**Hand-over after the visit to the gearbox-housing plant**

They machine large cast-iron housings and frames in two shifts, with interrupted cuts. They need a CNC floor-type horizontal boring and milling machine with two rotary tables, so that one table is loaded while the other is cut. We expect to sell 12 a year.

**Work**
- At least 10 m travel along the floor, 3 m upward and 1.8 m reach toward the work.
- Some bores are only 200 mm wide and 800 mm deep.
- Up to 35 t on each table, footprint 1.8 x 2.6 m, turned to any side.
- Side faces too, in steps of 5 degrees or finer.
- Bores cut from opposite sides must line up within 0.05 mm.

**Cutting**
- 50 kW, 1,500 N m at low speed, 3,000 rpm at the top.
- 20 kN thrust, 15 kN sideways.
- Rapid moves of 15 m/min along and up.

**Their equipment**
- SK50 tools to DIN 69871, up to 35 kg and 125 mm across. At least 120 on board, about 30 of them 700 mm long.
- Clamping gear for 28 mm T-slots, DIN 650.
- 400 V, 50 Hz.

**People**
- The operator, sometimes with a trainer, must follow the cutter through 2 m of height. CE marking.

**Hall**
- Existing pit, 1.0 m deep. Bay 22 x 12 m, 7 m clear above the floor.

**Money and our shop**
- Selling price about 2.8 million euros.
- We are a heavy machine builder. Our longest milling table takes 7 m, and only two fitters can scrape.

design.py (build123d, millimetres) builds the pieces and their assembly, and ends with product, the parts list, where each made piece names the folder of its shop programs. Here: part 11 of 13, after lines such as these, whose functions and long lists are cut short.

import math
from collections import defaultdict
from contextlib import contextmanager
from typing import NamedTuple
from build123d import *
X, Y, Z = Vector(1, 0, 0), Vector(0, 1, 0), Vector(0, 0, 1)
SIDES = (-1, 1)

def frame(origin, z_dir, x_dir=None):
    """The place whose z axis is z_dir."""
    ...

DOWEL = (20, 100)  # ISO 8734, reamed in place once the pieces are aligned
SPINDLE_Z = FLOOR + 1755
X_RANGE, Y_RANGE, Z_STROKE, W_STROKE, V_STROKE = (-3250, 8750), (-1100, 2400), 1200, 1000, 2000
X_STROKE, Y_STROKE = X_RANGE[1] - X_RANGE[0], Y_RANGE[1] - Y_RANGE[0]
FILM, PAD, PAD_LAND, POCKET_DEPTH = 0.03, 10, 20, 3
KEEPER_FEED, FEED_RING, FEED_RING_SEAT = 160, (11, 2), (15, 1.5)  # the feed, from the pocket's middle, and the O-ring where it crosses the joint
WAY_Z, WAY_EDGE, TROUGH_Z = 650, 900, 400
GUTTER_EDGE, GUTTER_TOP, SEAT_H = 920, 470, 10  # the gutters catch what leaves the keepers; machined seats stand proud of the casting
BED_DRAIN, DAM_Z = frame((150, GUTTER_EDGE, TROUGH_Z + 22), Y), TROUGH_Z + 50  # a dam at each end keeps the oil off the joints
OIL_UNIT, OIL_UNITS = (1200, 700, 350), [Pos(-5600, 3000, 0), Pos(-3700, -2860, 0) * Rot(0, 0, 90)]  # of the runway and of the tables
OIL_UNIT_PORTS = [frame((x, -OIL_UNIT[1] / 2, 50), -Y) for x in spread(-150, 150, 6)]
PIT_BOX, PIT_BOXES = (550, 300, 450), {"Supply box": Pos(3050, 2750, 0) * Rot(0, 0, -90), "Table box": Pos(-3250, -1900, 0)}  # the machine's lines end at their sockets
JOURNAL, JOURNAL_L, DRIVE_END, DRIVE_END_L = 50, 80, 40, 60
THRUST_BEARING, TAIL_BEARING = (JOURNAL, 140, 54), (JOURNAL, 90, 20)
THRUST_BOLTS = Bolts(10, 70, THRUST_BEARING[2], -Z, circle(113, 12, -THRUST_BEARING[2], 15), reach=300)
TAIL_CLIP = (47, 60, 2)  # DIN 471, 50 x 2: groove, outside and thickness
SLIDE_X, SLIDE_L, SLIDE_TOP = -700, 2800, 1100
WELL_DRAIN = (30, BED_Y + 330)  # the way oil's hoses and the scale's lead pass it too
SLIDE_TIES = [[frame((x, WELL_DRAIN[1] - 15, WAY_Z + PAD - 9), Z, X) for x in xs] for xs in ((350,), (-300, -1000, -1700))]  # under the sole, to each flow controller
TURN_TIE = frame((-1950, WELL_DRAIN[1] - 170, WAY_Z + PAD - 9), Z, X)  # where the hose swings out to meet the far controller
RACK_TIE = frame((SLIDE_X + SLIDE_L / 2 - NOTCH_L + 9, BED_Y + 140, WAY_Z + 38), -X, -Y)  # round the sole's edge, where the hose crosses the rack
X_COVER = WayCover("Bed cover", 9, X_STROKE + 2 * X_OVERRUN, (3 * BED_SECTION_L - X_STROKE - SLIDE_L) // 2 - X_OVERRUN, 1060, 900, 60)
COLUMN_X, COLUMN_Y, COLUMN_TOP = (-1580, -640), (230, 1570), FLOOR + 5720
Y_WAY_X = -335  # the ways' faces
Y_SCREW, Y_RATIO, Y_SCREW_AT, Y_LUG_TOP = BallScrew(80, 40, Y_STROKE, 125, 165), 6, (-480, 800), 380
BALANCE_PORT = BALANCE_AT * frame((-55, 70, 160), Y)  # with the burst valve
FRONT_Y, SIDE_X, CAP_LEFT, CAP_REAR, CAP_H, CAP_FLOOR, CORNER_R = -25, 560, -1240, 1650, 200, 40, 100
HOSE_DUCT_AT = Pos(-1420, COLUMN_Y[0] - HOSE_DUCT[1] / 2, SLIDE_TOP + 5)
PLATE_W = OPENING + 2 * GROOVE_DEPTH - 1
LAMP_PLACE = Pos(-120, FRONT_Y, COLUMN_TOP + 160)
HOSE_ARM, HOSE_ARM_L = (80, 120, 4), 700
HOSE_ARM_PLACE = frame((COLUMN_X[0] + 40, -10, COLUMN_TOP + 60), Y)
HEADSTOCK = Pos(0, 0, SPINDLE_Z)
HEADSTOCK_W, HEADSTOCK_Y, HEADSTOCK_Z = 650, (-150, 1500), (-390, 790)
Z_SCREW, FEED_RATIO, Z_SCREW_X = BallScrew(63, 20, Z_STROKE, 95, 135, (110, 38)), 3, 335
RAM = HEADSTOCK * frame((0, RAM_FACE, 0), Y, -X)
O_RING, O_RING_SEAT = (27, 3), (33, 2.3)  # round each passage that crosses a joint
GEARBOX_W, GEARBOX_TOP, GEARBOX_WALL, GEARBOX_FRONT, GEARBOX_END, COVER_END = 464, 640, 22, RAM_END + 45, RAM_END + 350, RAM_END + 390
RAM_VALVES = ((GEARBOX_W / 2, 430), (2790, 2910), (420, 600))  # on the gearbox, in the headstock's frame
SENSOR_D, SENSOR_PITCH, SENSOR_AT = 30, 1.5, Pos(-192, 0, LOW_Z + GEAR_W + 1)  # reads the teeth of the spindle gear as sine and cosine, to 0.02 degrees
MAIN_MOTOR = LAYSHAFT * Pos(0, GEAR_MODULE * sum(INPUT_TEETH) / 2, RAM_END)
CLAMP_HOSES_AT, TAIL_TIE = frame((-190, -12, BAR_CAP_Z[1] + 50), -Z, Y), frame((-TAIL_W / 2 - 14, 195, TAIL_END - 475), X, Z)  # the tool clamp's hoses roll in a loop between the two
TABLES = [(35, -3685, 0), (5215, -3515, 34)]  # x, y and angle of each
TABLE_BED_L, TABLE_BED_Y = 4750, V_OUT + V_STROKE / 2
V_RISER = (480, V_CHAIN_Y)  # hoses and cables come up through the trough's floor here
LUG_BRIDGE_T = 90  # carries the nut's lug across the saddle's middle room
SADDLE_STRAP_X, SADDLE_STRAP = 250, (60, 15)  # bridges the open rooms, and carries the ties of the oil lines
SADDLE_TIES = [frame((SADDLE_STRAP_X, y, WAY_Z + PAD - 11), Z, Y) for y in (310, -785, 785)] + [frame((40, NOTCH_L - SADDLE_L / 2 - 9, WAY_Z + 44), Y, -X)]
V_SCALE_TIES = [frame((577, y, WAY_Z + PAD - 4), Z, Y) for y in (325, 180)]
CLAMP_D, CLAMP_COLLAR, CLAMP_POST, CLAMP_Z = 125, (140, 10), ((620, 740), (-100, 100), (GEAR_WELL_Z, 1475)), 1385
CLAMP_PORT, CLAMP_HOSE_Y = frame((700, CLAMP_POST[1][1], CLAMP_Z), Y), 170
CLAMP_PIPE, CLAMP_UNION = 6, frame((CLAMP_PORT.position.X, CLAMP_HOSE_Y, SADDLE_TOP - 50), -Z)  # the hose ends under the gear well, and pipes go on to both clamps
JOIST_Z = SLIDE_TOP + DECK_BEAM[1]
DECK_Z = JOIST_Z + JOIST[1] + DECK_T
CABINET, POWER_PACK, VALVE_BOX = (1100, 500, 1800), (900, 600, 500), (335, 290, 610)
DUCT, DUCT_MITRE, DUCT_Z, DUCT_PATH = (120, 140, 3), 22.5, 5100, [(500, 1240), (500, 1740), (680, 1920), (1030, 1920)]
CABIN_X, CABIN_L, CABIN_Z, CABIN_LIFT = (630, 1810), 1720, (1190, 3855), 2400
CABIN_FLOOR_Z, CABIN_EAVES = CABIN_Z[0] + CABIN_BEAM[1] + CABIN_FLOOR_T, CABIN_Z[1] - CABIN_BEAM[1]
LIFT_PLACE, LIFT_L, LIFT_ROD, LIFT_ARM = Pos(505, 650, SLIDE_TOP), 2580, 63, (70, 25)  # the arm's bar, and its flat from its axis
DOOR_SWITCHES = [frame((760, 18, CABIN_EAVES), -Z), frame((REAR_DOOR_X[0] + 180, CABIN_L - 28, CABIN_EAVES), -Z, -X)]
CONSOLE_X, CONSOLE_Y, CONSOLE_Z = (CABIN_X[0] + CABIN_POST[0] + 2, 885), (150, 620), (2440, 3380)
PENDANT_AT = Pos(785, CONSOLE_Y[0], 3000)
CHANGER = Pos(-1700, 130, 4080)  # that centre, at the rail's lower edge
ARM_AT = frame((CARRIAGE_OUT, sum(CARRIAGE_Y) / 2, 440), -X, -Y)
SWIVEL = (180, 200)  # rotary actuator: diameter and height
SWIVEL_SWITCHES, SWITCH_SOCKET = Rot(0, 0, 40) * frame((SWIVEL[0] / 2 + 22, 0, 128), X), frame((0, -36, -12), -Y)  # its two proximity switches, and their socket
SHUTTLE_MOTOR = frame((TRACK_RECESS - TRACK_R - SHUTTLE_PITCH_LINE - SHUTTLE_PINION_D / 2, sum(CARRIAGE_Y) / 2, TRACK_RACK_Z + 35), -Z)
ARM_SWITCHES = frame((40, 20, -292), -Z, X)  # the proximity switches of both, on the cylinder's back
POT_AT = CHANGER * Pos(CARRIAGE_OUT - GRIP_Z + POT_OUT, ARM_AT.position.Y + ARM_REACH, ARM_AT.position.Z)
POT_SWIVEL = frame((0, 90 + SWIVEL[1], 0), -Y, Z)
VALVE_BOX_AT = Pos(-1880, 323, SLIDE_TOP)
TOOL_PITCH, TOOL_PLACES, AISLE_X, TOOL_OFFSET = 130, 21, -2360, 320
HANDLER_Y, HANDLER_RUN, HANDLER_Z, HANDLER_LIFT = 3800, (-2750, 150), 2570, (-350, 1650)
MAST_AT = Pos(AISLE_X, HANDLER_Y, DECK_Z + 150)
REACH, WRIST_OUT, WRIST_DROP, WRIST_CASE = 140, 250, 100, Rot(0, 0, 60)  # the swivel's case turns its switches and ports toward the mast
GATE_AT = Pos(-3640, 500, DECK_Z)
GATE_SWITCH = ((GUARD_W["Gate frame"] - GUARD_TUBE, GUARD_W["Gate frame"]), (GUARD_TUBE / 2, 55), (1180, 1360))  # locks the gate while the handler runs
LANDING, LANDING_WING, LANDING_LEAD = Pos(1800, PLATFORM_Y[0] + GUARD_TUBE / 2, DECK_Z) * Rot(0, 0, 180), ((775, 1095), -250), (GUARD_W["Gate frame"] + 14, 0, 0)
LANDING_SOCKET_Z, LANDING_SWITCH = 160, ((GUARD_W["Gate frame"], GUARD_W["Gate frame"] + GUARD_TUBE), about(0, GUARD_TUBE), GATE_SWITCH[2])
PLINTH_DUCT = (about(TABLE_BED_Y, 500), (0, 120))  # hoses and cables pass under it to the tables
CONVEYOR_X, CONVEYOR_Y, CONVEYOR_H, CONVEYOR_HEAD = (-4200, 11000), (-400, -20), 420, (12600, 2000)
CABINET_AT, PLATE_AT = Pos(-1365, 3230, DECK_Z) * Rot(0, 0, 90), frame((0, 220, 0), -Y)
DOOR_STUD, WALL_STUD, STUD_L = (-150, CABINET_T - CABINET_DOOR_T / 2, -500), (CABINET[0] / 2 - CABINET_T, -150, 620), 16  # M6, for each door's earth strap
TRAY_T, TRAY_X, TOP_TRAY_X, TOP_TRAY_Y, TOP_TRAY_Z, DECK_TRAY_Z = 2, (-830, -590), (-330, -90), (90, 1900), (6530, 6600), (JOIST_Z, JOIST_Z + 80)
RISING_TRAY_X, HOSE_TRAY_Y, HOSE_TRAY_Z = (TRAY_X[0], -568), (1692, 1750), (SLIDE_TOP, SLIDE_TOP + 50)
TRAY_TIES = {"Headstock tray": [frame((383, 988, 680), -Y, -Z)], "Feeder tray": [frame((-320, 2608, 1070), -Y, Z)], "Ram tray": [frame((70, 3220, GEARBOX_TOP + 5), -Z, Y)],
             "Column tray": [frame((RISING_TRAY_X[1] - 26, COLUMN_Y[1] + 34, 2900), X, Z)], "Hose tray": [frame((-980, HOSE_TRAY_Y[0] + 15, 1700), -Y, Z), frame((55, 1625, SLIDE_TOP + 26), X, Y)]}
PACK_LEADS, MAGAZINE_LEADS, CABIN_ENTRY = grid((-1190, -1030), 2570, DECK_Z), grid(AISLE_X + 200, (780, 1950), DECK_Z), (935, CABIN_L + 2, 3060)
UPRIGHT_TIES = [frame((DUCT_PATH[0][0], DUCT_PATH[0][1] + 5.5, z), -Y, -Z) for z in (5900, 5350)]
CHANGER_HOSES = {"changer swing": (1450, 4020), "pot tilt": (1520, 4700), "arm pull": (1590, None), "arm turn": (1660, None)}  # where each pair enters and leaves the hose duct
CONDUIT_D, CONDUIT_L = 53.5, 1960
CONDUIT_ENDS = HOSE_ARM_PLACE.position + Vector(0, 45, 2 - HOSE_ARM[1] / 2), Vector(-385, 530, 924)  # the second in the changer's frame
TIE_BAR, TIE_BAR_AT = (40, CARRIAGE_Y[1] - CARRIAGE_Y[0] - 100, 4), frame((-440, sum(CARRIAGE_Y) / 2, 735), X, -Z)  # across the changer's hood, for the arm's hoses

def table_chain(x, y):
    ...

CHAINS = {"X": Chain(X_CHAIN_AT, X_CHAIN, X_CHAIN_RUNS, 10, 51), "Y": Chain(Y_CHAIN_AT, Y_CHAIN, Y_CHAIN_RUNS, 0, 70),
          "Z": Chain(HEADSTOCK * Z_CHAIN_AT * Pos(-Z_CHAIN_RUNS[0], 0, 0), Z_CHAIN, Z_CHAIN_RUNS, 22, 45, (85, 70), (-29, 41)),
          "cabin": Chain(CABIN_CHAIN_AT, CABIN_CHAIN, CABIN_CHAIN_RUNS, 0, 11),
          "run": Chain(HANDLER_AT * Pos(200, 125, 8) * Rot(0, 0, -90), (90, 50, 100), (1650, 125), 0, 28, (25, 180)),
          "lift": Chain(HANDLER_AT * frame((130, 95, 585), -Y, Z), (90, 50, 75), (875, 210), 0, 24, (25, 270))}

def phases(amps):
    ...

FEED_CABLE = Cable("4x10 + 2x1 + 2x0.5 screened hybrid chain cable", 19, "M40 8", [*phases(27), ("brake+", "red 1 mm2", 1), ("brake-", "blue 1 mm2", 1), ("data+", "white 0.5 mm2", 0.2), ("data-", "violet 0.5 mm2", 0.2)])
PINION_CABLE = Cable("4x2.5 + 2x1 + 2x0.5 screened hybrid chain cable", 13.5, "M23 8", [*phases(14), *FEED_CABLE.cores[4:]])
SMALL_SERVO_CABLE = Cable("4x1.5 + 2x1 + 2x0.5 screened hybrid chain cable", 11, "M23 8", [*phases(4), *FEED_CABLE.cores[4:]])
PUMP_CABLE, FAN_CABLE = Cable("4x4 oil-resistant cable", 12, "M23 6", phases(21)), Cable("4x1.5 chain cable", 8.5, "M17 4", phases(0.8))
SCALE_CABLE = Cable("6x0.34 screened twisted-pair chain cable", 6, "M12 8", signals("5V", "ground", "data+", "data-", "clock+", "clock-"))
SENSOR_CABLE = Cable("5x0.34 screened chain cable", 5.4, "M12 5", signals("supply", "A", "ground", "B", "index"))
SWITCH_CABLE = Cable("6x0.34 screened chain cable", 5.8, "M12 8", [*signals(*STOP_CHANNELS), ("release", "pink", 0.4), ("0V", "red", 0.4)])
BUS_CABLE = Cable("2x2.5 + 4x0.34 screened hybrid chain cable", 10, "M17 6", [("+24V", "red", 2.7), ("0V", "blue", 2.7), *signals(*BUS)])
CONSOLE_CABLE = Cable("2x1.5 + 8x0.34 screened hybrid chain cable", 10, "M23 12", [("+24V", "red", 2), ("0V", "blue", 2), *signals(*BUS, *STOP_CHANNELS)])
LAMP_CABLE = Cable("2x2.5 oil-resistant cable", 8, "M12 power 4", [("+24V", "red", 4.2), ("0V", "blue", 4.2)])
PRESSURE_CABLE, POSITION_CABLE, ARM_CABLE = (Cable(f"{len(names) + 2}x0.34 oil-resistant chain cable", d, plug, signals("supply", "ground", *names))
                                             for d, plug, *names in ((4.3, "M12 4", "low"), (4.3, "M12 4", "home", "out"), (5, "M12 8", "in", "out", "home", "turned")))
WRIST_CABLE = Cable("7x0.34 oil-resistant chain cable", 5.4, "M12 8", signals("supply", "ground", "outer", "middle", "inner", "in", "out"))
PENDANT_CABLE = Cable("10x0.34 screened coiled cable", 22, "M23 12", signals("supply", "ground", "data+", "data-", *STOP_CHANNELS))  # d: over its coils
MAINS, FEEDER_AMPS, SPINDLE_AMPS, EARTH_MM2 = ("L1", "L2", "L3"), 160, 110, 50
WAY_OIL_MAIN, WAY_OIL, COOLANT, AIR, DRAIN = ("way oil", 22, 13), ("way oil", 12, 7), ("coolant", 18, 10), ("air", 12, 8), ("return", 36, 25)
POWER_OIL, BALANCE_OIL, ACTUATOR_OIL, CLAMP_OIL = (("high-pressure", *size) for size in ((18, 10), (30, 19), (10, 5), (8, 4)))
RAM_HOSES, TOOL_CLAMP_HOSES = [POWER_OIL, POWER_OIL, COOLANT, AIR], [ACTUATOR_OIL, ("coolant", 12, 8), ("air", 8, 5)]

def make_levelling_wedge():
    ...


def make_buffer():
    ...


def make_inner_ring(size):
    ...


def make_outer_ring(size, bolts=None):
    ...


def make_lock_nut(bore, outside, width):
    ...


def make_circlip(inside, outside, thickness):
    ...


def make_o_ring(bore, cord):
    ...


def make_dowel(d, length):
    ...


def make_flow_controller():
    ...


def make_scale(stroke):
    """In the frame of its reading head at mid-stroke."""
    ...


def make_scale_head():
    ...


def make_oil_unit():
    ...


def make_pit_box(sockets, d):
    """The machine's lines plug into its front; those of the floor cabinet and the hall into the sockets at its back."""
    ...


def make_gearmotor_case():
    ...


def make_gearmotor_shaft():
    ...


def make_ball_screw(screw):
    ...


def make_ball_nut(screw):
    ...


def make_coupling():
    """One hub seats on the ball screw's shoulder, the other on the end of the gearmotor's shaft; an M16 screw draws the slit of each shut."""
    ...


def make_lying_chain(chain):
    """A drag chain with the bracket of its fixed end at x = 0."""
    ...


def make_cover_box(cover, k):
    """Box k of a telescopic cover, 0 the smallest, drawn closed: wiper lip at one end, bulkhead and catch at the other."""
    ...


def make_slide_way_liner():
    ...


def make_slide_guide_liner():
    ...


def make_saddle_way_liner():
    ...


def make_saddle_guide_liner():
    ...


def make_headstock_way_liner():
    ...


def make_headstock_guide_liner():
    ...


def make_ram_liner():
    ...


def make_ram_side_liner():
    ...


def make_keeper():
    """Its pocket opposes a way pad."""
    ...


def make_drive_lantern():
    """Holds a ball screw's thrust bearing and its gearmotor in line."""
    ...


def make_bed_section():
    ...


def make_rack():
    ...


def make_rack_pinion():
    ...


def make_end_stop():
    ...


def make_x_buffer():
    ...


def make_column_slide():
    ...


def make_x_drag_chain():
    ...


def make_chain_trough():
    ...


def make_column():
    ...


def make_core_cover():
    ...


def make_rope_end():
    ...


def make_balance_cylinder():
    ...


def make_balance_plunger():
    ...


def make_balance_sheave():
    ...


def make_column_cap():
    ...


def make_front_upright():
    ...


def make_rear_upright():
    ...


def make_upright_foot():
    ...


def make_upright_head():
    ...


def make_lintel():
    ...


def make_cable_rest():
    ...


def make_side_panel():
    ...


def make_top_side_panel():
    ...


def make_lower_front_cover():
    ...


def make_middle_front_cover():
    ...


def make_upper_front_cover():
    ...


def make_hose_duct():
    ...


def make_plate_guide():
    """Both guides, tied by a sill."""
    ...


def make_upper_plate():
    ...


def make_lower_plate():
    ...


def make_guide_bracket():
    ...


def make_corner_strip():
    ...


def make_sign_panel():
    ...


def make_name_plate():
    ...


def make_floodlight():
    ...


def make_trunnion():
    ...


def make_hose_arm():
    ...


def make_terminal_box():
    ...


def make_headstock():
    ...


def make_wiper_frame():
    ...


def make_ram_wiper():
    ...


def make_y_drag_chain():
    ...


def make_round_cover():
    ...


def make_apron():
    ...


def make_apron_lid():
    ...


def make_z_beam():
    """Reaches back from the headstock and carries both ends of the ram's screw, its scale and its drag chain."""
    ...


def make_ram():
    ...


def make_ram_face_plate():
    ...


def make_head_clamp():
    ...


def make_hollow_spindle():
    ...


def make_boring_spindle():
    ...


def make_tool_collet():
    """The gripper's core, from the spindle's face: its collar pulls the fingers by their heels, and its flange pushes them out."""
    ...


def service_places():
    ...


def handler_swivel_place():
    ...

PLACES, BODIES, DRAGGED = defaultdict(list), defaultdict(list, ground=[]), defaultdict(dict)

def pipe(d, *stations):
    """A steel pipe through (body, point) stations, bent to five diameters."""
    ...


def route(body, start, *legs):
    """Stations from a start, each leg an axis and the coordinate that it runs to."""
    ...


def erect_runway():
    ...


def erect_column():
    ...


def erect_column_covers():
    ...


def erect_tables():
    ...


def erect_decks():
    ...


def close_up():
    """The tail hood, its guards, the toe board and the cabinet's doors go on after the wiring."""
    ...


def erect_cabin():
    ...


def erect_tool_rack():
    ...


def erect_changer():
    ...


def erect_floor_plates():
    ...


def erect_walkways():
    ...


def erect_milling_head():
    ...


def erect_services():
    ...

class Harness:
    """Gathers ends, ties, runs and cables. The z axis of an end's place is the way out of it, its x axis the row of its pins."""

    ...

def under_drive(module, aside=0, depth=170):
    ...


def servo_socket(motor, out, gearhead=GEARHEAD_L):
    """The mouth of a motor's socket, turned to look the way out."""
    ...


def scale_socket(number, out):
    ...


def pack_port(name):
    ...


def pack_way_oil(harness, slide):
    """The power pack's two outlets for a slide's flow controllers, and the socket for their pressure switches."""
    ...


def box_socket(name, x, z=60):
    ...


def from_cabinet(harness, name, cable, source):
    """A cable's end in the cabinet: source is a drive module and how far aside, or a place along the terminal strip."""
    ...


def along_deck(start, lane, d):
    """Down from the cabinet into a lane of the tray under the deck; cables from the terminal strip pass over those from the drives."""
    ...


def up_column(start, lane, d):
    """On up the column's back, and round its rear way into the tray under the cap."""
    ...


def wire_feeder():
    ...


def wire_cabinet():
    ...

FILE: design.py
def bond_cabinet_doors():
    for side, door in zip(SIDES, ("Left cabinet door", "Right cabinet door")):
        harness = Harness(f"{door} earth")
        start = harness.end("wall stud", "Cabinet-1", "ring M6", CABINET_AT * frame((side * WALL_STUD[0], *WALL_STUD[1:]), -Z, X * -side))
        end = harness.end("door stud", door + "-1", "ring M6", PLACES[door][0] * frame((side * DOOR_STUD[0], *DOOR_STUD[1:]), Z, Y))
        harness.run(start, [("xyz", *(CABINET_AT * Pos(side * 470, -190, 500)).position)], end, length=390)
        harness.listed["wires"].append(["PE", f"{start}.1", f"{end}.1", "6 mm2 flex 600 V green-yellow", 0])


def wire_column():
    def lead(name, cable, source, unit, socket):
        harness = Harness(name.capitalize())
        start, end = from_cabinet(harness, name, cable, source), harness.plug(name, unit, cable, socket)
        harness.cable(name, cable, start, end)
        if unit == "Power pack-1":  # the cabinet comes with these short leads on its terminals
            harness.fit_after("Terminal strip-1", start)
        return lambda way, lane, *legs: harness.run(start, [*way(harness.points[start], lane, cable.d), *legs], end, "Column tray")

    for (x, y, z), name, cable, source in zip(PACK_LEADS, ("pumps", "pack valves"), (PUMP_CABLE, BUS_CABLE), (-260, -110)):
        socket = frame((x, service_places()[0].position.Y + POWER_PACK[1] / 2, z + 110), Y)
        lead(name, cable, source, "Power pack-1", socket)(lambda *_: [], 0, ("z", JOIST_Z + 55), ("xy", x, y), ("z", socket.position.Z))
    for number, out, lane, y, x in ((1, X, 198, 1657, -40), (2, -X, 214, 1672, -20)):
        motor = f"Pinion gearmotor case-{number}"
        socket = servo_socket(motor, out)
        lead(f"X motor {number}", PINION_CABLE, ("X", 30 * number - 60), motor, socket)(
            along_deck, lane, ("y", 1900), ("yz", y, JOIST_Z + 22), ("xz", -480, 1250), ("xz", -380, 1228), ("x", x), ("xyz", *(socket.position + out * 145)))
    head = scale_socket(1, X)
    lead("X scale", SCALE_CABLE, ("X", 30), "Scale head-1", head)(
        along_deck, 228, ("y", 1686), ("x", -530), ("xz", -440, 1243), ("x", WELL_DRAIN[0] - 25), ("y", WELL_DRAIN[1] + 15), ("z", head.position.Z), ("y", head.position.Y))
    motor = servo_socket("Y gearmotor case-1", Z)
    lead("Y motor", FEED_CABLE, ("Y", 20), "Y gearmotor case-1", motor)(up_column, 166, ("y", 1350), ("yz", 1100, TOP_TRAY_Z[1] + 25), ("xy", motor.position.X, motor.position.Y))
    lamp = LAMP_PLACE * frame((-65, -185, 15), -X)
    lead("floodlight", LAMP_CABLE, 190, "Floodlight-1", lamp)(
        up_column, 184, ("y", 850), ("xz", -380, COLUMN_TOP), ("z", COLUMN_TOP + CAP_H + 6), ("xy", -PLATE_W / 2 - 80, 100), ("y", FRONT_Y + 10), ("xy", lamp.position.X - 200, FRONT_Y - 15), ("xyz", *(lamp.position - X * 130)))
    box = frame((SIDE_X - 115, 1420, TOP_TRAY_Z[1] + 30), -X)
    lead("console", CONSOLE_CABLE, -30, "Terminal box-1", box)(up_column, 14, ("y", 1750), ("yz", 1550, box.position.Z), ("y", box.position.Y))


def wire_headstock():
    harness, top, floor = Harness("Headstock", "@side frame"), SPINDLE_Z + HEADSTOCK_Z[1], SPINDLE_Z + GEARBOX_TOP + 22
    column, headstock = harness.chain(CHAINS["Y"], "Y drag chain-1", "Headstock tray-1")
    beam, ram = harness.chain(CHAINS["Z"], "Z drag chain-1", "Ram tray-1")
    entry, lying = harness.points[column], harness.points[beam]

    def to_chain(start, lane, d):
        over = [("y", 330 - lane), ("x", 437 - d / 2), ("z", entry.Z + 800), ("xyz", entry.X, entry.Y, entry.Z + 300)]
        harness.run(start, [*up_column(harness.points[start], lane, d), *over], column, "Column tray")
        harness.fit_after("@cabinet", start)

    def lead(name, cable, source, lane, unit, socket):
        start, end = from_cabinet(harness, name, cable, source), harness.plug(name, unit, cable, socket)
        harness.cable(name, cable, start, end)
        to_chain(start, lane, cable.d)
        return end

    branch, across = harness.tie("branch", "Headstock tray-1", HEADSTOCK * TRAY_TIES["Headstock tray"][0]), [("y", 2975), ("xz", 270, floor + 45)]
    motor_box = lambda x: RAM * MAIN_MOTOR * frame((-x, 202, -380), Z, X)
    harness.run(headstock, [("z", top + 260), ("y", harness.points[branch].Y)], branch, "Headstock tray")
    harness.run(branch, [("z", lying.Z), ("xy", lying.X, lying.Y - 200)], beam, "Headstock tray")
    harness.fit_after("Headstock tray-1", branch)
    start, end = harness.end("spindle drive", "Drives-1", "screw", under_drive("spindle", -40), pitch=25), harness.end("spindle motor", "Main motor case-1", "screw", motor_box(-40), pitch=28)
    harness.wires(["spindle U", "spindle V", "spindle W", "PE"], start, end, 95, SPINDLE_AMPS)
    to_chain(start, 99, 35)
    harness.run(ram, [*across, ("xz", -40, floor)], end, "Ram tray")
    for name, cable, source, lane, x in (("fan", FAN_CABLE, 120, 140, 45), ("motor encoder", SCALE_CABLE, ("spindle", 30), 120, 78)):
        harness.run(ram, [*across, ("xz", x, floor)], lead(name, cable, source, lane, "Main motor case-1", motor_box(x)), "Ram tray")
    socket = servo_socket("W motor case-1", -Y, 0)
    harness.run(ram, [*across, ("xz", 0, floor), ("y", 3950), ("yz", 4180, socket.position.Z)], lead("W motor", FEED_CABLE, ("W", 0), 60, "W motor case-1", socket), "Ram tray")
    socket = servo_socket("Feed gearmotor case-1", Y)
    harness.run(branch, [("z", lying.Z + 45), ("y", 1900), ("xy", 289, 2200), ("yz", 2450, lying.Z - 22), ("y", 3500), ("yz", 3750, lying.Z + 90), ("y", 4020), ("xz", socket.position.X, socket.position.Z)],
                lead("Z motor", FEED_CABLE, ("Z", -20), 32, "Feed gearmotor case-1", socket), "Headstock tray")
    socket = scale_socket(2, Z)
    harness.run(branch, [("z", top - 220), ("xy", 333, 1050), ("z", top + 40), ("y", 880), ("x", Y_WAY_X - 3), ("z", SPINDLE_Z + 440), ("y", 1240), ("xy", socket.position.X, socket.position.Y)],
                lead("Y scale", SCALE_CABLE, ("Y", -20), 151, "Scale head-2", socket), "Headstock tray")
    edge = harness.tie("sensor tie", "Ram tray-1", HEADSTOCK * TRAY_TIES["Ram tray"][0])
    harness.run(ram, [*across, ("xz", 70, floor), ("xyz", *(harness.points[edge] - Y * 60))], edge, "Ram tray")
    sensor = RAM * SENSOR_AT * Pos(0, 0, 97)
    harness.run(edge, [("y", 3290), ("xyz", 100, 3340, floor + 60), ("xyz", sensor.position.X, 3330, floor), ("yz", 3290, sensor.position.Z)],
                lead("spindle sensor", SENSOR_CABLE, ("spindle", 65), 130, "Spindle sensor-1", sensor), length=930)
    socket = scale_socket(3, Y)
    harness.run(ram, [("y", 3008), ("x", 270), ("z", socket.position.Z)], lead("Z scale", SCALE_CABLE, ("Z", 20), 46, "Scale head-3", socket), "Ram tray")
    valves = HEADSTOCK * frame((400, RAM_VALVES[1][1], 530), Y)
    harness.run(ram, [], lead("ram valves", BUS_CABLE, 60, 77, "Ram valves-1", valves), length=131)
    hose_headstock(harness, column, branch)


def hose_headstock(harness, column, branch):
    """Way oil for the headstock; power oil there and back, coolant and air for the ram. They share the Y drag chain with the cables."""
    oil, inputs = pack_way_oil(harness, "headstock")
    outlets, valves = harness.hoses("ram services", RAM_HOSES, "Power pack-1", pack_port("ram"), "Ram valves-1", HEADSTOCK * frame((336, RAM_VALVES[1][1], 540), Y, Z))
    foot, entry, level = harness.tie("column tie", "Column tray-1", *TRAY_TIES["Column tray"]), harness.points[column], TOP_TRAY_Z[0] + 26
    for start in (oil, inputs, outlets):
        harness.span(start, foot, 0.05, **({"cover": "spiral"} if start == outlets else {}))
    harness.fit_after("Power pack-1", oil, inputs, outlets, foot)
    harness.run(foot, [("z", level), ("y", 1760), ("x", TOP_TRAY_X[0] + 27), ("y", 125), ("x", 410), ("z", entry.Z + 800), ("xyz", entry.X, entry.Y, entry.Z + 300)], column, "Column tray")
    beam, ram = harness.chain(CHAINS["Z"].lanes[1], "Z drag chain-1", "Ram tray-1", " hoses")
    lying = harness.points[beam]
    harness.run(branch, [("z", lying.Z), ("xy", 350, 1300), ("y", 1900), ("xy", lying.X, lying.Y - 200)], beam, "Headstock tray")
    harness.span(ram, valves, 0)
    lower, upper = (harness.flow_controller(number, oil, inputs) for number in (3, 4))
    x, _, z = harness.points[lower]
    harness.run(branch, [("z", SPINDLE_Z + 560), ("xyz", 412, 968, SPINDLE_Z + 330), ("z", z), ("x", x)], lower, "Headstock tray")
    harness.run(branch, [("z", SPINDLE_Z + 560), ("xy", 345, 1100), ("z", SPINDLE_Z + 720), ("yz", 950, harness.points[upper].Z), ("y", 850), ("x", x)], upper, "Headstock tray")


def hose_tool_clamp():
    harness, floor = Harness("Tool clamp", "Ram tray-1"), SPINDLE_Z + GEARBOX_TOP + 16
    start, end = harness.hoses("tool clamp", TOOL_CLAMP_HOSES, "Ram valves-1", HEADSTOCK * frame((330, 2880, RAM_VALVES[2][1]), Z, Y), "Release cylinder-1", RAM * CLAMP_HOSES_AT)
    tie = harness.tie("tail tie", "Tail lid-1", RAM * TAIL_TIE)
    x, y, z = harness.points[tie]
    harness.run(start, [("z", floor + 62), ("x", 130), ("xy", 35, 2975), ("yz", 3200, floor), ("y", 3780), ("xy", x, 3980), ("y", y + 130), ("z", z)], tie, "Ram tray")
    _, rear, low = harness.points[end]
    harness.run(tie, [("yz", y - 130, (z + low) / 2), ("yz", y, low)], end, length=round(rear - y + 200 + math.pi * (z - low) / 2), cover="spiral")


def hose_column():
    """From the power pack to the counterbalance, the cabin's lift, the valve box and the column slide's flow controllers."""
    front, rear, floor = HOSE_TRAY_Y[0] + 15, HOSE_TRAY_Y[1] - 14, SLIDE_TOP + 15
    foot, barrel = BALANCE_PORT.position, LIFT_PLACE * frame((-50, 0, 13), -X)
    for name, sizes, unit, inlet, tray, legs in (
            ("counterbalance", [BALANCE_OIL], "Balance cylinder-1", BALANCE_PORT, None, [("y", 1720), ("z", foot.Z - 450), ("xyz", foot.X, 1800, foot.Z)]),
            ("cabin lift", [POWER_OIL], "Lift cylinder-1", barrel, "Hose tray", [("y", rear), ("z", floor), ("x", 410), ("y", 1200), ("xyz", 320, 850, barrel.position.Z), ("y", barrel.position.Y)]),
            ("valve box", [POWER_OIL] * 2, "Valve box-1", VALVE_BOX_AT * frame((148, VALVE_BOX[1] / 2, 200), Y, Z), "Hose tray", [("y", 1721), ("z", floor + 8), ("x", -1743), ("y", 900), ("xyz", -1732, 680, SLIDE_TOP + 200)])):
        harness = Harness(f"{name.capitalize()} oil")
        start, end = harness.hoses(name, sizes, "Power pack-1", pack_port(name), unit, inlet)
        harness.run(start, legs, end, tray)
        harness.fit_after(unit, end)
    harness = Harness("Column slide oil", "@column slide")
    oil, inputs = pack_way_oil(harness, "slide")
    riser, well = (harness.tie(name, "Hose tray-1", tie) for name, tie in zip(("riser tie", "well tie"), TRAY_TIES["Hose tray"]))
    for start in (oil, inputs):
        harness.span(start, riser, 0.2)
    harness.fit_after("Power pack-1", oil, inputs)
    harness.fit_after("Hose tray-1", riser, well)
    harness.run(riser, [("z", floor + 11), ("x", harness.points[well].X)], well, "Hose tray")
    for number, (places, side) in enumerate(zip(SLIDE_TIES, (1, -1)), 1):
        ties = [harness.tie(f"sole tie {number}{letter}", "Column slide-1", place) for letter, place in zip("abc", places)]
        tongue = harness.flow_controller(number, oil, inputs)
        (_, lane, sole), (x, y, z), drop = places[0].position, harness.points[tongue], WELL_DRAIN[0] + 12 * side
        harness.run(well, [("xy", drop, lane), ("z", sole - 55), ("x", drop + 130 * side), ("xz", drop + 240 * side, sole)], ties[0])
        for a, b in zip(ties, ties[1:]):
            harness.span(a, b, 0)
        if side > 0:
            ties.append(harness.tie("rack tie", "Column slide-1", RACK_TIE))
            harness.run(ties[0], [("x", x + 10), ("yz", lane - 110, z)], ties[1])
            harness.span(ties[1], tongue, 0)
        else:
            ties.append(harness.tie("turn tie", "Column slide-1", TURN_TIE))
            harness.span(*ties[-2:], 0.04)
            harness.run(ties[-1], [("x", x), ("yz", y - 50, z)], tongue)
        harness.fit_after(f"Flow controller-{number}", *ties)


def wire_cabin():
    harness, level, wall = Harness("Cabin"), 3580, CONSOLE_X[0] + 25
    fixed, moving = harness.chain(CHAINS["cabin"], "Cabin chain-1", "Cabin rear wall-1")
    on_console = lambda y: frame((wall + 45, y, CONSOLE_Z[1]), Z)
    box = harness.plug("terminal box", "Terminal box-1", CONSOLE_CABLE, frame((DUCT_PATH[0][0], 1400, COLUMN_TOP - 420), -Z))
    console = harness.plug("console", "Console-1", CONSOLE_CABLE, on_console(520))
    harness.cable("console", CONSOLE_CABLE, box, console)
    upper, lower = (harness.tie(name, "Rear upright-1", tie) for name, tie in zip(("upper tie", "lower tie"), UPRIGHT_TIES))
    harness.run(box, [], upper, length=385)
    harness.run(upper, [], lower, length=550)
    harness.run(lower, [("yz", DUCT_PATH[0][1] + 40, DUCT_Z), *(("xy", *at) for at in DUCT_PATH[1:3]), ("xy", *list(harness.points[fixed])[:2])], fixed, length=1250)
    harness.run(moving, [("z", CABIN_ENTRY[2] - 40), ("yz", CABIN_L - 20, CABIN_ENTRY[2] + 40), ("z", level), ("x", wall), ("y", 700), ("xy", wall + 45, 520)], console, "Cabin duct")
    for number, (place, y) in enumerate(zip(DOOR_SWITCHES, (380, 450)), 1):
        name = f"door switch {number}"
        harness, socket = Harness(name.capitalize()), frame(place.position + Vector(-25, 0, -16), -X) if number == 2 else frame(place.position + Vector(-19, 20, -16), Y)
        start, end = harness.plug("switch", f"Door switch-{number}", SWITCH_CABLE, socket), harness.plug("console", "Console-1", SWITCH_CABLE, on_console(y))
        harness.cable(name, SWITCH_CABLE, start, end)
        lead = [("x", 1170), ("xz", 1120, CABIN_EAVES - 4), ("x", 1060), ("xy", 1020, 1665), ("x", 910), ("xz", 860, level + 15), ("xy", 800, CABIN_L - 20), ("x", wall), ("y", y + 120)] if number == 2 else [("y", 75), ("xy", place.position.X, 110), ("yz", 150, level), ("xy", wall, 200), ("y", y - 60)]
        harness.run(start, [*lead, ("xy", wall + 45, y)], end, "Cabin duct")
    harness = Harness("Pendant")
    start, end = harness.end("pendant", "Pendant-1", "lead", PENDANT_AT * frame((0, -22, -95), -Z)), harness.plug("console", "Console-1", PENDANT_CABLE, frame((850, 400, CONSOLE_Z[0]), -Z))
    harness.cable("pendant", PENDANT_CABLE, start, end)
    harness.run(start, [("z", 2200), ("xyz", 820, 260, 1900), ("xyz", 850, 400, 2150)], end, length=1640)


def wire_magazine():
    (x, near, _), (_, far, _) = MAGAZINE_LEADS
    valves = lambda aside: VALVE_BOX_AT * frame((aside, VALVE_BOX[1] / 2, 190), Y)

    def lead(harness, name, cable, source, lane, legs, end):
        start = from_cabinet(harness, name, cable, source)
        under = [*along_deck(harness.points[start], -20 - lane, cable.d)[:3], ("yz", 2100, JOIST_Z + 40), ("yz", far - 30 + lane, 1215), ("xz", -1200, 1175)]
        harness.run(start, under + legs, end, "Column tray")
        return start

    motor = frame((AISLE_X + 65, near, DECK_Z + 100), X)
    for name, cable, source, lane, unit, socket, legs in (
            ("handler run", SMALL_SERVO_CABLE, ("handler", 12), 15, "Handler track-1", motor, [("x", -1980), ("xz", x, 1290), ("y", near), ("z", motor.position.Z)]),
            ("valve box", BUS_CABLE, -180, 0, "Valve box-1", valves(-145), [("x", -1930), ("xz", valves(-145).position.X, 1290)])):
        harness = Harness(name.capitalize())
        end = harness.plug(name, unit, cable, socket)
        harness.cable(name, cable, lead(harness, name, cable, source, lane, legs, end), end)
    harness = Harness("Handler")
    deck, truck = harness.chain(CHAINS["run"], "Handler track-1", "Handler truck-1")
    mast, slide = harness.chain(CHAINS["lift"], "Handler mast-1", "Handler slide-1")
    up, socket = ("z", harness.points[deck].Z), MAST_AT * frame((55, 120, 260), X)
    motor = harness.plug("handler lift", "Handler mast-1", SMALL_SERVO_CABLE, socket)
    harness.cable("handler lift", SMALL_SERVO_CABLE, lead(harness, "handler lift", SMALL_SERVO_CABLE, ("handler", -12), 30, [("x", x), up], deck), motor)
    swivel = MAST_AT * handler_swivel_place() * WRIST_CASE
    ports = swivel * Rot(0, 0, -30) * frame((SWIVEL[0] / 2, 0, 110), X, Z)
    outlets, end = harness.hoses("handler wrist", [ACTUATOR_OIL] * 2 + [CLAMP_OIL] * 2, "Valve box-1", valves(-85), "Handler slide-1", ports)
    inputs, switches = harness.plug("input", "Valve box-1", WRIST_CABLE, Pos(0, 0, 26) * valves(-85)), harness.plug("switches", "Handler slide-1", WRIST_CABLE, swivel * SWIVEL_SWITCHES * SWITCH_SOCKET)
    harness.cable("handler wrist", WRIST_CABLE, inputs, switches)
    for start in (outlets, inputs):
        harness.run(start, [("y", far - 150), ("xy", x, far), up], deck, "Column tray")
    back, top = [("y", HANDLER_Y - 280), ("z", socket.position.Z)], harness.points[mast]
    harness.run(truck, [*back, ("y", socket.position.Y)], motor, length=640)
    harness.run(truck, [*back, ("y", HANDLER_Y), ("xyz", top.X, HANDLER_Y + 200, socket.position.Z + 60), ("z", top.Z + 90), ("y", top.Y)], mast, "Handler mast")
    harness.run(slide, [("z", swivel.position.Z + 60), ("xyz", *(ports * Pos(0, 0, 130)).position)], end, length=300, cover="spiral")
    harness.run(slide, [("z", harness.points[switches].Z)], switches)
    harness.fit_after("Handler slide-1", mast, slide, end, switches)
    harness, (wide, deep, high) = Harness("Gate"), GATE_SWITCH
    switch = harness.plug("interlock", "Gate frame-1", SWITCH_CABLE, GATE_AT * frame((sum(wide) / 2, sum(deep) / 2, high[0]), -Z))
    upper, lower = (harness.tie(name, "Gate frame-1", GATE_AT * frame((sum(wide) / 2, deep[0] + 3, z), -Y, Z)) for name, z in (("upper tie", 850), ("lower tie", 200)))
    harness.span(switch, upper, 0.01)
    harness.span(upper, lower, 0)
    post, lying = harness.points[lower], DECK_Z + 4
    over_deck = [("x", -1980), ("xz", x, 1290), ("y", near - 15), ("z", lying + 45), ("y", near - 90), ("yz", near - 170, lying), ("y", post.Y + 5), ("x", post.X)]
    harness.cable("gate", SWITCH_CABLE, lead(harness, "gate", SWITCH_CABLE, 240, 42, over_deck, lower), switch)


def wire_landing_gate():
    harness, socket = Harness("Landing gate"), LANDING * frame(Vector(LANDING_LEAD) + Z * LANDING_SOCKET_Z, -Z)
    start, switch = from_cabinet(harness, "landing gate", SWITCH_CABLE, -220), harness.plug("interlock", "Landing frame-1", SWITCH_CABLE, socket)
    harness.cable("landing gate", SWITCH_CABLE, start, switch)
    across = [("yz", 2100, JOIST_Z + 40), ("yz", 1890, 1215), ("xz", -860, 1166), ("x", socket.position.X), ("z", JOIST_Z + 50), ("y", socket.position.Y)]
    harness.run(start, along_deck(harness.points[start], -150, SWITCH_CABLE.d)[:3] + across, switch, "Column tray")

def wire_changer():
    (x, y, _), arm = HOSE_DUCT_AT.position, HOSE_ARM_PLACE.position
    valves = lambda name: frame((VALVE_BOX_AT.position.X + VALVE_BOX[0] / 2, y, CHANGER_HOSES[name][0]), X, Z)
    swing = CHANGER * Rot(0, 0, 90) * frame((SWIVEL[0] / 2, 0, CHANGER_HOSES["changer swing"][1] - CHANGER.position.Z), X, Z)
    tilt = POT_AT * POT_SWIVEL * frame((SWIVEL[0] / 2, 0, 30), X, Z)
    for name, unit, port, aside, legs in (("changer swing", "Swivel case-1", swing, -55, [("x", COLUMN_X[0] - 12), ("xy", COLUMN_X[0] - 30, 320), ("x", swing.position.X)]),
                                          ("pot tilt", "Swivel case-2", tilt, -30, [("x", COLUMN_X[0] - 35), ("y", tilt.position.Y), ("x", tilt.position.X)])):
        harness = Harness(name.capitalize())
        start, end = harness.hoses(name, [ACTUATOR_OIL] * 2, "Valve box-1", valves(name), unit, port)
        harness.run(start, [("x", x + aside), ("z", CHANGER_HOSES[name][1]), *legs], end, "Hose duct")
        harness.fit_after(unit, end)
        harness, socket = Harness(f"{name.capitalize()} switches"), PLACES["Swivel case"][int(unit[-1]) - 1] * SWIVEL_SWITCHES * SWITCH_SOCKET
        start, end = harness.plug("input", "Valve box-1", POSITION_CABLE, valves(name) * Pos(0, -16, 0)), harness.plug("switches", unit, POSITION_CABLE, socket)
        harness.cable(name, POSITION_CABLE, start, end)
        u, v, w = (socket * Pos(0, 0, 72)).position
        down = [("y", v), ("x", u), ("z", w)] if port is tilt else [("yz", v, w), ("x", u)]
        harness.run(start, [("x", x + aside), ("z", CHANGER_HOSES[name][1]), legs[0], *down], end, "Hose duct")
        harness.fit_after(unit, end)
    harness, into_arm = Harness("Changer"), [("x", arm.X), ("y", CONDUIT_ENDS[0].Y)]
    top = harness.tie("hose arm", "Hose arm-1", frame(CONDUIT_ENDS[0], X, -Z), "by")
    hood = harness.tie("hood", "Changer hood-1", CHANGER * frame(CONDUIT_ENDS[1], X, -Z), "by")
    harness.run(top, [], hood, length=CONDUIT_L, cover="conduit 40")
    for name, aside, along, side in (("arm pull", 30, -130, -1), ("arm turn", 55, -220, 1)):  # the oil for the swivel passes through the cylinder's piston
        start, end = harness.hoses(name, [ACTUATOR_OIL] * 2, "Valve box-1", valves(name), "Arm cylinder-1", frame((CHANGER * ARM_AT * Pos(0, 0, along)).position + Z * 90, Z))
        harness.run(start, [("x", x + aside), ("z", arm.Z + 20), ("y", arm.Y + HOSE_ARM_L + 60 + aside), *into_arm], top, "Hose duct")
        tie = harness.tie(f"{name} tie", "Tie bar-1", CHANGER * TIE_BAR_AT * Pos(0, 0, side * (TIE_BAR[2] / 2 + ACTUATOR_OIL[1])))
        harness.span(hood, tie, 0.03)
        harness.span(tie, end, 0.03)
    start, end = harness.plug("arm input", "Valve box-1", ARM_CABLE, valves(name) * Pos(0, -16, 0)), harness.plug("arm switches", "Arm cylinder-1", ARM_CABLE, CHANGER * ARM_AT * ARM_SWITCHES * SWITCH_SOCKET)
    harness.cable("arm", ARM_CABLE, start, end)
    harness.run(start, [("x", x + 75), ("z", arm.Z + 20), ("y", arm.Y + HOSE_ARM_L + 135), *into_arm], top, "Hose duct")
    harness.span(hood, end, 0.03)
    harness.fit_after("Arm cylinder-1", end)
    start = from_cabinet(harness, "shuttle", SMALL_SERVO_CABLE, ("shuttle", 15, 210))
    end = harness.plug("shuttle", "Shuttle motor case-1", SMALL_SERVO_CABLE, CHANGER * SHUTTLE_MOTOR * frame((0, -30, -205), -Z))
    harness.cable("shuttle", SMALL_SERVO_CABLE, start, end)
    harness.run(start, [*up_column(harness.points[start], 200, SMALL_SERVO_CABLE.d)[:-3], ("z", COLUMN_TOP - 45), ("x", arm.X), ("z", arm.Z + 20), into_arm[1]], top, "Column tray")
    harness.run(hood, [], end, length=520)
    harness.fit_after("Shuttle pinion-1", end)


def oil_unit_port(number, k):
    return OIL_UNITS[number - 1] * OIL_UNIT_PORTS[k]


def wire_pit():
    """Oil units and conveyor are fed from the floor cabinet, which stands apart and is left out. The lines lie on the pit's floor."""
    harness, cable = Harness("Conveyor", "Conveyor-1"), FAN_CABLE._replace(cores=phases(1.8))
    motor = frame((CONVEYOR_HEAD[0] - 85, CONVEYOR_Y[0] - 90, CONVEYOR_HEAD[1] + 250), -X)
    start, end = harness.plug("conveyor", "Conveyor-1", cable, motor), harness.end("floor cabinet", None, "open", frame(motor.position - Vector(150, 0, 400), Z))
    harness.cable("conveyor", cable, start, end)
    harness.run(start, [("x", motor.position.X - 150)], end, length=460)
    for number, (place, box) in enumerate(zip(OIL_UNITS, PIT_BOXES), 1):
        for k, (name, cable) in enumerate((("pumps", PUMP_CABLE._replace(cores=phases(8.5))), ("valves", BUS_CABLE))):
            harness, socket = Harness(f"Oil unit {number} {name}"), place * frame((OIL_UNIT[0] / 2, 100 + 80 * k, 280), X)
            inlet = box_socket(box, 240, 200 + 60 * k) if number == 1 else PIT_BOXES[box] * frame((-PIT_BOX[0] / 2, 80 * k - 80, 280), -X)
            start, end = harness.plug(name, f"Way oil unit-{number}", cable, socket), harness.plug("box", box + "-1", cable, inlet)
            harness.cable(f"oil unit {number} {name}", cable, start, end)
            x, y, z = (inlet * Pos(0, 0, 290 - 30 * k)).position
            if number == 1:
                harness.run(start, [("x", -4800 + 30 * k), ("z", 45), ("y", 2378 + 13 * k), ("x", x - 230), ("xyz", x, y, z)], end, "Runway tray")
            else:
                harness.span(start, end, 0.2)
    harness, outlet, inlet = Harness("Way oil main"), oil_unit_port(1, 5), box_socket("Supply box", 240)
    start, end = harness.hoses("way oil", [WAY_OIL_MAIN], "Way oil unit-1", outlet, "Supply box-1", inlet)
    harness.run(start, [("yz", 2384, 14), ("x", inlet.position.X - 520), ("xyz", *(inlet.position - X * 150))], end, "Runway tray")
    for k in range(3):
        harness, inlet = Harness(f"Bed drain {k + 1}"), oil_unit_port(1, k)
        start, end = harness.hoses("drain", [DRAIN], f"Bed section-{k + 1}", PLACES["Bed section"][k] * BED_DRAIN, "Way oil unit-1", inlet)
        harness.run(start, [("y", 2272 + 38 * k), ("z", DRAIN[1] / 2 + 3), ("x", inlet.position.X + 700), ("xz", inlet.position.X, inlet.position.Z)], end, "Runway tray")


def wire_table(number, x, y, _):
    """The cables of a table pass down through its bed, and under the plinths to the table box."""
    riser, hole = TABLE_BED_Y + V_RISER[0], x - V_RISER[1]

    def to_box(socket, lane):
        return [("z", 17 + lane), ("y", PLINTH_DUCT[0][1] + 8 - 32 * number), ("x", socket.position.X)]

    harness, motor, socket = Harness(f"Table {number} feed", f"Feed gearmotor case-{number + 1}"), f"Feed gearmotor case-{number + 1}", box_socket("Table box", 340 - 180 * number)
    start, end = harness.plug("feed", motor, FEED_CABLE, servo_socket(motor, X)), harness.plug("table box", "Table box-1", FEED_CABLE, socket)
    harness.cable(f"table {number} feed", FEED_CABLE, start, end)
    in_trough = [("x", hole + 120), ("yz", harness.points[start].Y + 400, TROUGH_Z + 12), ("y", riser - 650), ("xyz", hole + 90, riser - 250, GUTTER_TOP + 110), ("xy", hole + 20, riser + 25)]
    harness.run(start, in_trough + to_box(socket, 25), end, "Tables tray")
    harness.fit_after("Table box-1", end)
    harness, socket = Harness(f"Table {number}", f"@saddle {number}"), box_socket("Table box", 410 - 180 * number)
    bed, saddle = harness.chain(table_chain(x, y), f"Table chain {number}-1", f"Table saddle-{number}")
    outside = harness.end("table box", "Table box-1", "heavy-duty 32", socket, amps=16, keyed="label", fitted_in_place=True, after="Table box-1")
    harness.run(bed, [*over_the_rim(harness.points[bed]), *to_box(socket, 0)], outside, "Tables tray", cover="spiral")
    for k, (letter, length) in enumerate(zip("ab", (520, 880)), 2 * number + 1):
        motor = f"Pinion gearmotor case-{k}"
        end = harness.plug(f"B motor {letter}", motor, PINION_CABLE, servo_socket(motor, -PLACES["Pinion gearmotor case"][k - 1].x_axis.direction))
        harness.run(saddle, [("y", y + 560), ("xz", x + 420, 806), ("y", y + 450), *[("x", x + 50)] * (letter == "b")], end, length=length)
        harness.cable(f"B{number}{letter}", PINION_CABLE, end, outside)
        harness.fit_after(motor, end, saddle)
    sole, head = (harness.tie(name, f"Table saddle-{number}", Pos(x, y, 0) * tie) for name, tie in zip(("sole tie", "head tie"), V_SCALE_TIES))
    harness.fit_after(f"Scale head-{2 * number + 2}", sole, head)
    harness.fit_after(f"Table chain {number}-1", bed)
    linear, angle = (harness.plug(f"{name} scale", f"Scale head-{k}", SCALE_CABLE, scale_socket(k, out)) for name, k, out in (("V", 2 * number + 2, Y), ("B", 2 * number + 3, X)))
    harness.run(saddle, [("y", y + 520), ("x", x + 570)], sole, length=405)
    harness.span(sole, head, 0)
    harness.span(head, linear, 0.01)
    harness.run(saddle, [("y", y + 520), ("x", x + 300), ("y", y + 280), ("z", 950), ("y", y - 160)], angle, length=1330)
    for end in (linear, angle):
        harness.cable(f"{end} {number}", SCALE_CABLE, end, outside)


def over_the_rim(tie):
    """From the fixed end of a table's drag chain into the hole of its bed."""
    riser = TABLE_BED_Y + V_RISER[0]
    return [("y", tie.Y + 70), ("yz", riser - 150, GUTTER_TOP + 80), ("y", riser - 10)]


def hose_table(number, x, y, _):
    """From the tables' oil unit to a saddle's flow controllers and clamps, and its bed's drain back."""
    unit, casting, place = "Way oil unit-2", f"Table saddle-{number}", Pos(x, y, 0)
    ports, socket, back = (oil_unit_port(2, 3 * (2 - number) + k) for k in range(3))
    harness = Harness(f"Table {number} oil", f"@saddle {number}")
    oil, inputs = harness.end("oil outlets", unit, "fitting", ports * Rot(0, 0, 90), pitch=20), harness.plug("pressure inputs", unit, SCALE_CABLE, socket)
    fork = harness.breakout("fork", (ports.position.X + 400, ports.position.Y, 16), X)
    for start in (oil, inputs):
        harness.run(start, [], fork, "Tables tray")
    harness.fit_after(unit, oil, inputs)
    bed, saddle = harness.chain(table_chain(x, y).lanes[1], f"Table chain {number}-1", casting)
    harness.run(bed, [*over_the_rim(harness.points[bed]), ("z", 16), ("y", ports.position.Y)], fork, "Tables tray")
    near, far, rear, crossing = (harness.tie(f"{name} tie", casting, place * tie) for name, tie in zip(("near", "far", "rear", "crossing"), SADDLE_TIES))
    harness.fit_after(f"Table chain {number}-1", bed)
    harness.fit_after(f"Flow controller-{2 * number + 4}", saddle, near, far, rear, crossing)
    lane, sole = x + SADDLE_STRAP_X, harness.points[near].Z
    harness.run(saddle, [("y", y + 520), ("xz", lane, sole)], near, cover="spiral")
    harness.span(near, far, 0)
    harness.span(saddle, rear, 0.015)
    outer = harness.flow_controller(2 * number + 3, oil, inputs)
    harness.flow_controller(2 * number + 4, oil, inputs, rear)
    _, notch, level = harness.points[outer]
    harness.run(far, [("y", notch - 20), ("xz", lane - 110, level)], crossing)
    harness.span(crossing, outer, 0)
    (inlet, mouth), (second, far_mouth) = ([(place * Rot(0, 0, angle) * at).position for at in (CLAMP_UNION, CLAMP_PORT)] for angle in (0, 180))
    pipe(CLAMP_PIPE, *route(f"saddle {number}", inlet, ("z", CLAMP_Z), ("y", mouth.Y)))
    pipe(CLAMP_PIPE, *route(f"saddle {number}", inlet - Z * 20, ("y", inlet.Y - 30), ("z", WAY_Z + PAD + LUG_BRIDGE_T + CLAMP_PIPE / 2), ("x", x + 400), ("y", y - 50), ("x", x - 400), ("y", second.Y), ("x", second.X), ("z", CLAMP_Z), ("y", far_mouth.Y)))
    harness.run(near, [("y", y + 270), ("xy", lane - 70, inlet.Y), ("z", 850), ("x", inlet.X)], harness.feed("clamps", CLAMP_OIL, oil, casting, place * CLAMP_UNION))
    harness, drain = Harness(f"Table {number} drain"), PLACES["Table bed"][number - 1] * BED_DRAIN
    start, end = harness.hoses("drain", [DRAIN], f"Table bed-{number}", drain, unit, back)
    edge = drain.position.X
    harness.run(start, [("x", edge - 300), ("z", DRAIN[1] / 2 + 3), ("x", edge - 700), ("xy", edge - 1100, back.position.Y), ("x", back.position.X + 500), ("xz", back.position.X + 200, back.position.Z)], end, "Tables tray")


def copies(name, piece):
    return [place * piece for place in PLACES[name]]


if __name__ == "__main__":
    erect_runway()
    erect_column()
    erect_column_covers()
    erect_floor_plates()
    erect_tables()
    erect_cabin()
    erect_decks()
    erect_tool_rack()
    erect_changer()
    erect_walkways()
    erect_milling_head()
    erect_services()
    wire_feeder()
    wire_cabinet()
    wire_column()
    wire_headstock()
    wire_cabin()
    wire_magazine()
    wire_landing_gate()
    wire_changer()
    wire_pit()
    hose_column()
    hose_tool_clamp()
    for number, table in enumerate(TABLES, 1):
        wire_table(number, *table)
        hose_table(number, *table)
    close_up()
    bond_cabinet_doors()

    assembly = Compound(children=[
        *copies("Levelling wedge", make_levelling_wedge()),  # Levelling wedge
        *copies("Buffer", make_buffer()),  # Buffer
        *copies("X buffer", make_x_buffer()),  # X buffer
        *copies("Slide way liner", make_slide_way_liner()),  # Slide way liner
        *copies("Slide guide liner", make_slide_guide_liner()),  # Slide guide liner
        *copies("Saddle way liner", make_saddle_way_liner()),  # Saddle way liner
        *copies("Saddle guide liner", make_saddle_guide_liner()),  # Saddle guide liner
        *copies("Headstock way liner", make_headstock_way_liner()),  # Headstock way liner
        *copies("Headstock guide liner", make_headstock_guide_liner()),  # Headstock guide liner
        *copies("Ram liner", make_ram_liner()),  # Ram liner
        *copies("Ram side liner", make_ram_side_liner()),  # Ram side liner
        *copies("Keeper", make_keeper()),  # Keeper
        *copies("Flow controller", make_flow_controller()),  # Flow controller
        *copies("Scale head", make_scale_head()),  # Scale head
        *copies("X scale", make_scale(X_STROKE)),  # X scale
        *copies("Y scale", make_scale(Y_STROKE)),  # Y scale
        *copies("Z scale", make_scale(Z_STROKE)),  # Z scale
        *copies("V scale", make_scale(V_STROKE)),  # V scale
        *copies("Way oil unit", make_oil_unit()),  # Way oil unit
        *copies("Supply box", make_pit_box(8, 50)),  # Supply box
        *copies("Table box", make_pit_box(12, 40)),  # Table box
        *copies("Drive lantern", make_drive_lantern()),  # Drive lantern
        *copies("Coupling", make_coupling()),  # Coupling
        *copies("Thrust bearing outer ring", make_outer_ring(THRUST_BEARING, THRUST_BOLTS.at(Pos(0, 0, THRUST_BEARING[2])))),  # Thrust bearing outer ring
        *copies("Thrust bearing inner ring", make_inner_ring(THRUST_BEARING)),  # Thrust bearing inner ring
        *copies("Lock nut M50", make_lock_nut(JOURNAL, 70, 14)),  # Lock nut M50
        *copies("Bearing 210 outer ring", make_outer_ring(TAIL_BEARING)),  # Bearing 210 outer ring
        *copies("Bearing 210 inner ring", make_inner_ring(TAIL_BEARING)),  # Bearing 210 inner ring
        *copies("Circlip 50", make_circlip(*TAIL_CLIP)),  # Circlip 50
        *copies("Bed section", make_bed_section()),  # Bed section
        *copies("Column slide", make_column_slide()),  # Column slide
        *copies("End stop", make_end_stop()),  # End stop
        *copies("Rack", make_rack()),  # Rack
        *copies("Rack pinion", make_rack_pinion()),  # Rack pinion
        *copies("Bed cover box 1", make_cover_box(X_COVER, 0)),  # Bed cover box 1
        *copies("Bed cover box 2", make_cover_box(X_COVER, 1)),  # Bed cover box 2
        *copies("Bed cover box 3", make_cover_box(X_COVER, 2)),  # Bed cover box 3
        *copies("Bed cover box 4", make_cover_box(X_COVER, 3)),  # Bed cover box 4
        *copies("Bed cover box 5", make_cover_box(X_COVER, 4)),  # Bed cover box 5
        *copies("Bed cover box 6", make_cover_box(X_COVER, 5)),  # Bed cover box 6
        *copies("Bed cover box 7", make_cover_box(X_COVER, 6)),  # Bed cover box 7
        *copies("Bed cover box 8", make_cover_box(X_COVER, 7)),  # Bed cover box 8
        *copies("Bed cover box 9", make_cover_box(X_COVER, 8)),  # Bed cover box 9
        *copies("Chain trough", make_chain_trough()),  # Chain trough
        *copies("X drag chain", make_x_drag_chain()),  # X drag chain
        *copies("Y drag chain", make_y_drag_chain()),  # Y drag chain
        *copies("Z drag chain", make_lying_chain(CHAINS["Z"])),  # Z drag chain
        *copies("Column", make_column()),  # Column
        *copies("Dowel", make_dowel(*DOWEL)),  # Dowel
        *copies("Column cap", make_column_cap()),  # Column cap
        *copies("Y gearmotor case", make_gearmotor_case()),  # Y gearmotor case
        *copies("Y gearmotor shaft", make_gearmotor_shaft()),  # Y gearmotor shaft
        *copies("Y ball screw", make_ball_screw(Y_SCREW)),  # Y ball screw
        *copies("Y ball nut", make_ball_nut(Y_SCREW)),  # Y ball nut
        *copies("Balance cylinder", make_balance_cylinder()),  # Balance cylinder
        *copies("Balance plunger", make_balance_plunger()),  # Balance plunger
        *copies("Balance sheave", make_balance_sheave()),  # Balance sheave
        *copies("Rope end", make_rope_end()),  # Rope end
        *copies("Front upright", make_front_upright()),  # Front upright
        *copies("Rear upright", make_rear_upright()),  # Rear upright
        *copies("Upright foot", make_upright_foot()),  # Upright foot
        *copies("Upright head", make_upright_head()),  # Upright head
        *copies("Lintel", make_lintel()),  # Lintel
        *copies("Cable rest", make_cable_rest()),  # Cable rest
        *copies("Side panel", make_side_panel()),  # Side panel
        *copies("Top side panel", make_top_side_panel()),  # Top side panel
        *copies("Lower front cover", make_lower_front_cover()),  # Lower front cover
        *copies("Middle front cover", make_middle_front_cover()),  # Middle front cover
        *copies("Upper front cover", make_upper_front_cover()),  # Upper front cover
        *copies("Core cover", make_core_cover()),  # Core cover
        *copies("Hose duct", make_hose_duct()),  # Hose duct
        *copies("Guide bracket", make_guide_bracket()),  # Guide bracket
        *copies("Corner strip", make_corner_strip()),  # Corner strip
        *copies("Sign panel", make_sign_panel()),  # Sign panel
        *copies("Name plate", make_name_plate()),  # Name plate
        *copies("Hose arm", make_hose_arm()),  # Hose arm
        *copies("Plate guide", make_plate_guide()),  # Plate guide
        *copies("Apron", make_apron()),  # Apron
        *copies("Upper plate", make_upper_plate()),  # Upper plate
        *copies("Lower plate", make_lower_plate()),  # Lower plate
        *copies("Floodlight", make_floodlight()),  # Floodlight
        *copies("Trunnion", make_trunnion()),  # Trunnion
        *copies("Terminal box", make_terminal_box()),  # Terminal box
        *copies("Headstock", make_headstock()),  # Headstock
        *copies("Wiper frame", make_wiper_frame()),  # Wiper frame
        *copies("Ram wiper", make_ram_wiper()),  # Ram wiper
        *copies("Round cover", make_round_cover()),  # Round cover
        *copies("Apron lid", make_apron_lid()),  # Apron lid
        *copies("Z beam", make_z_beam()),  # Z beam
        *copies("Feed gearmotor case", make_gearmotor_case()),  # Feed gearmotor case
        *copies("Feed gearmotor shaft", make_gearmotor_shaft()),  # Feed gearmotor shaft
        *copies("Z ball screw", make_ball_screw(Z_SCREW)),  # Z ball screw
        *copies("Z ball nut", make_ball_nut(Z_SCREW)),  # Z ball nut
        *copies("Ram", make_ram()),  # Ram
        *copies("Ram face plate", make_ram_face_plate()),  # Ram face plate
        *copies("Head clamp", make_head_clamp()),  # Head clamp
        *copies("O-ring", make_o_ring(*O_RING)),  # O-ring
        *copies("Feed O-ring", make_o_ring(*FEED_RING)),  # Feed O-ring
        *copies("Hollow spindle", make_hollow_spindle()),  # Hollow spindle
        *copies("Boring spindle", make_boring_spindle()),  # Boring spindle
        *copies("Tool collet", make_tool_collet()),  # Tool collet
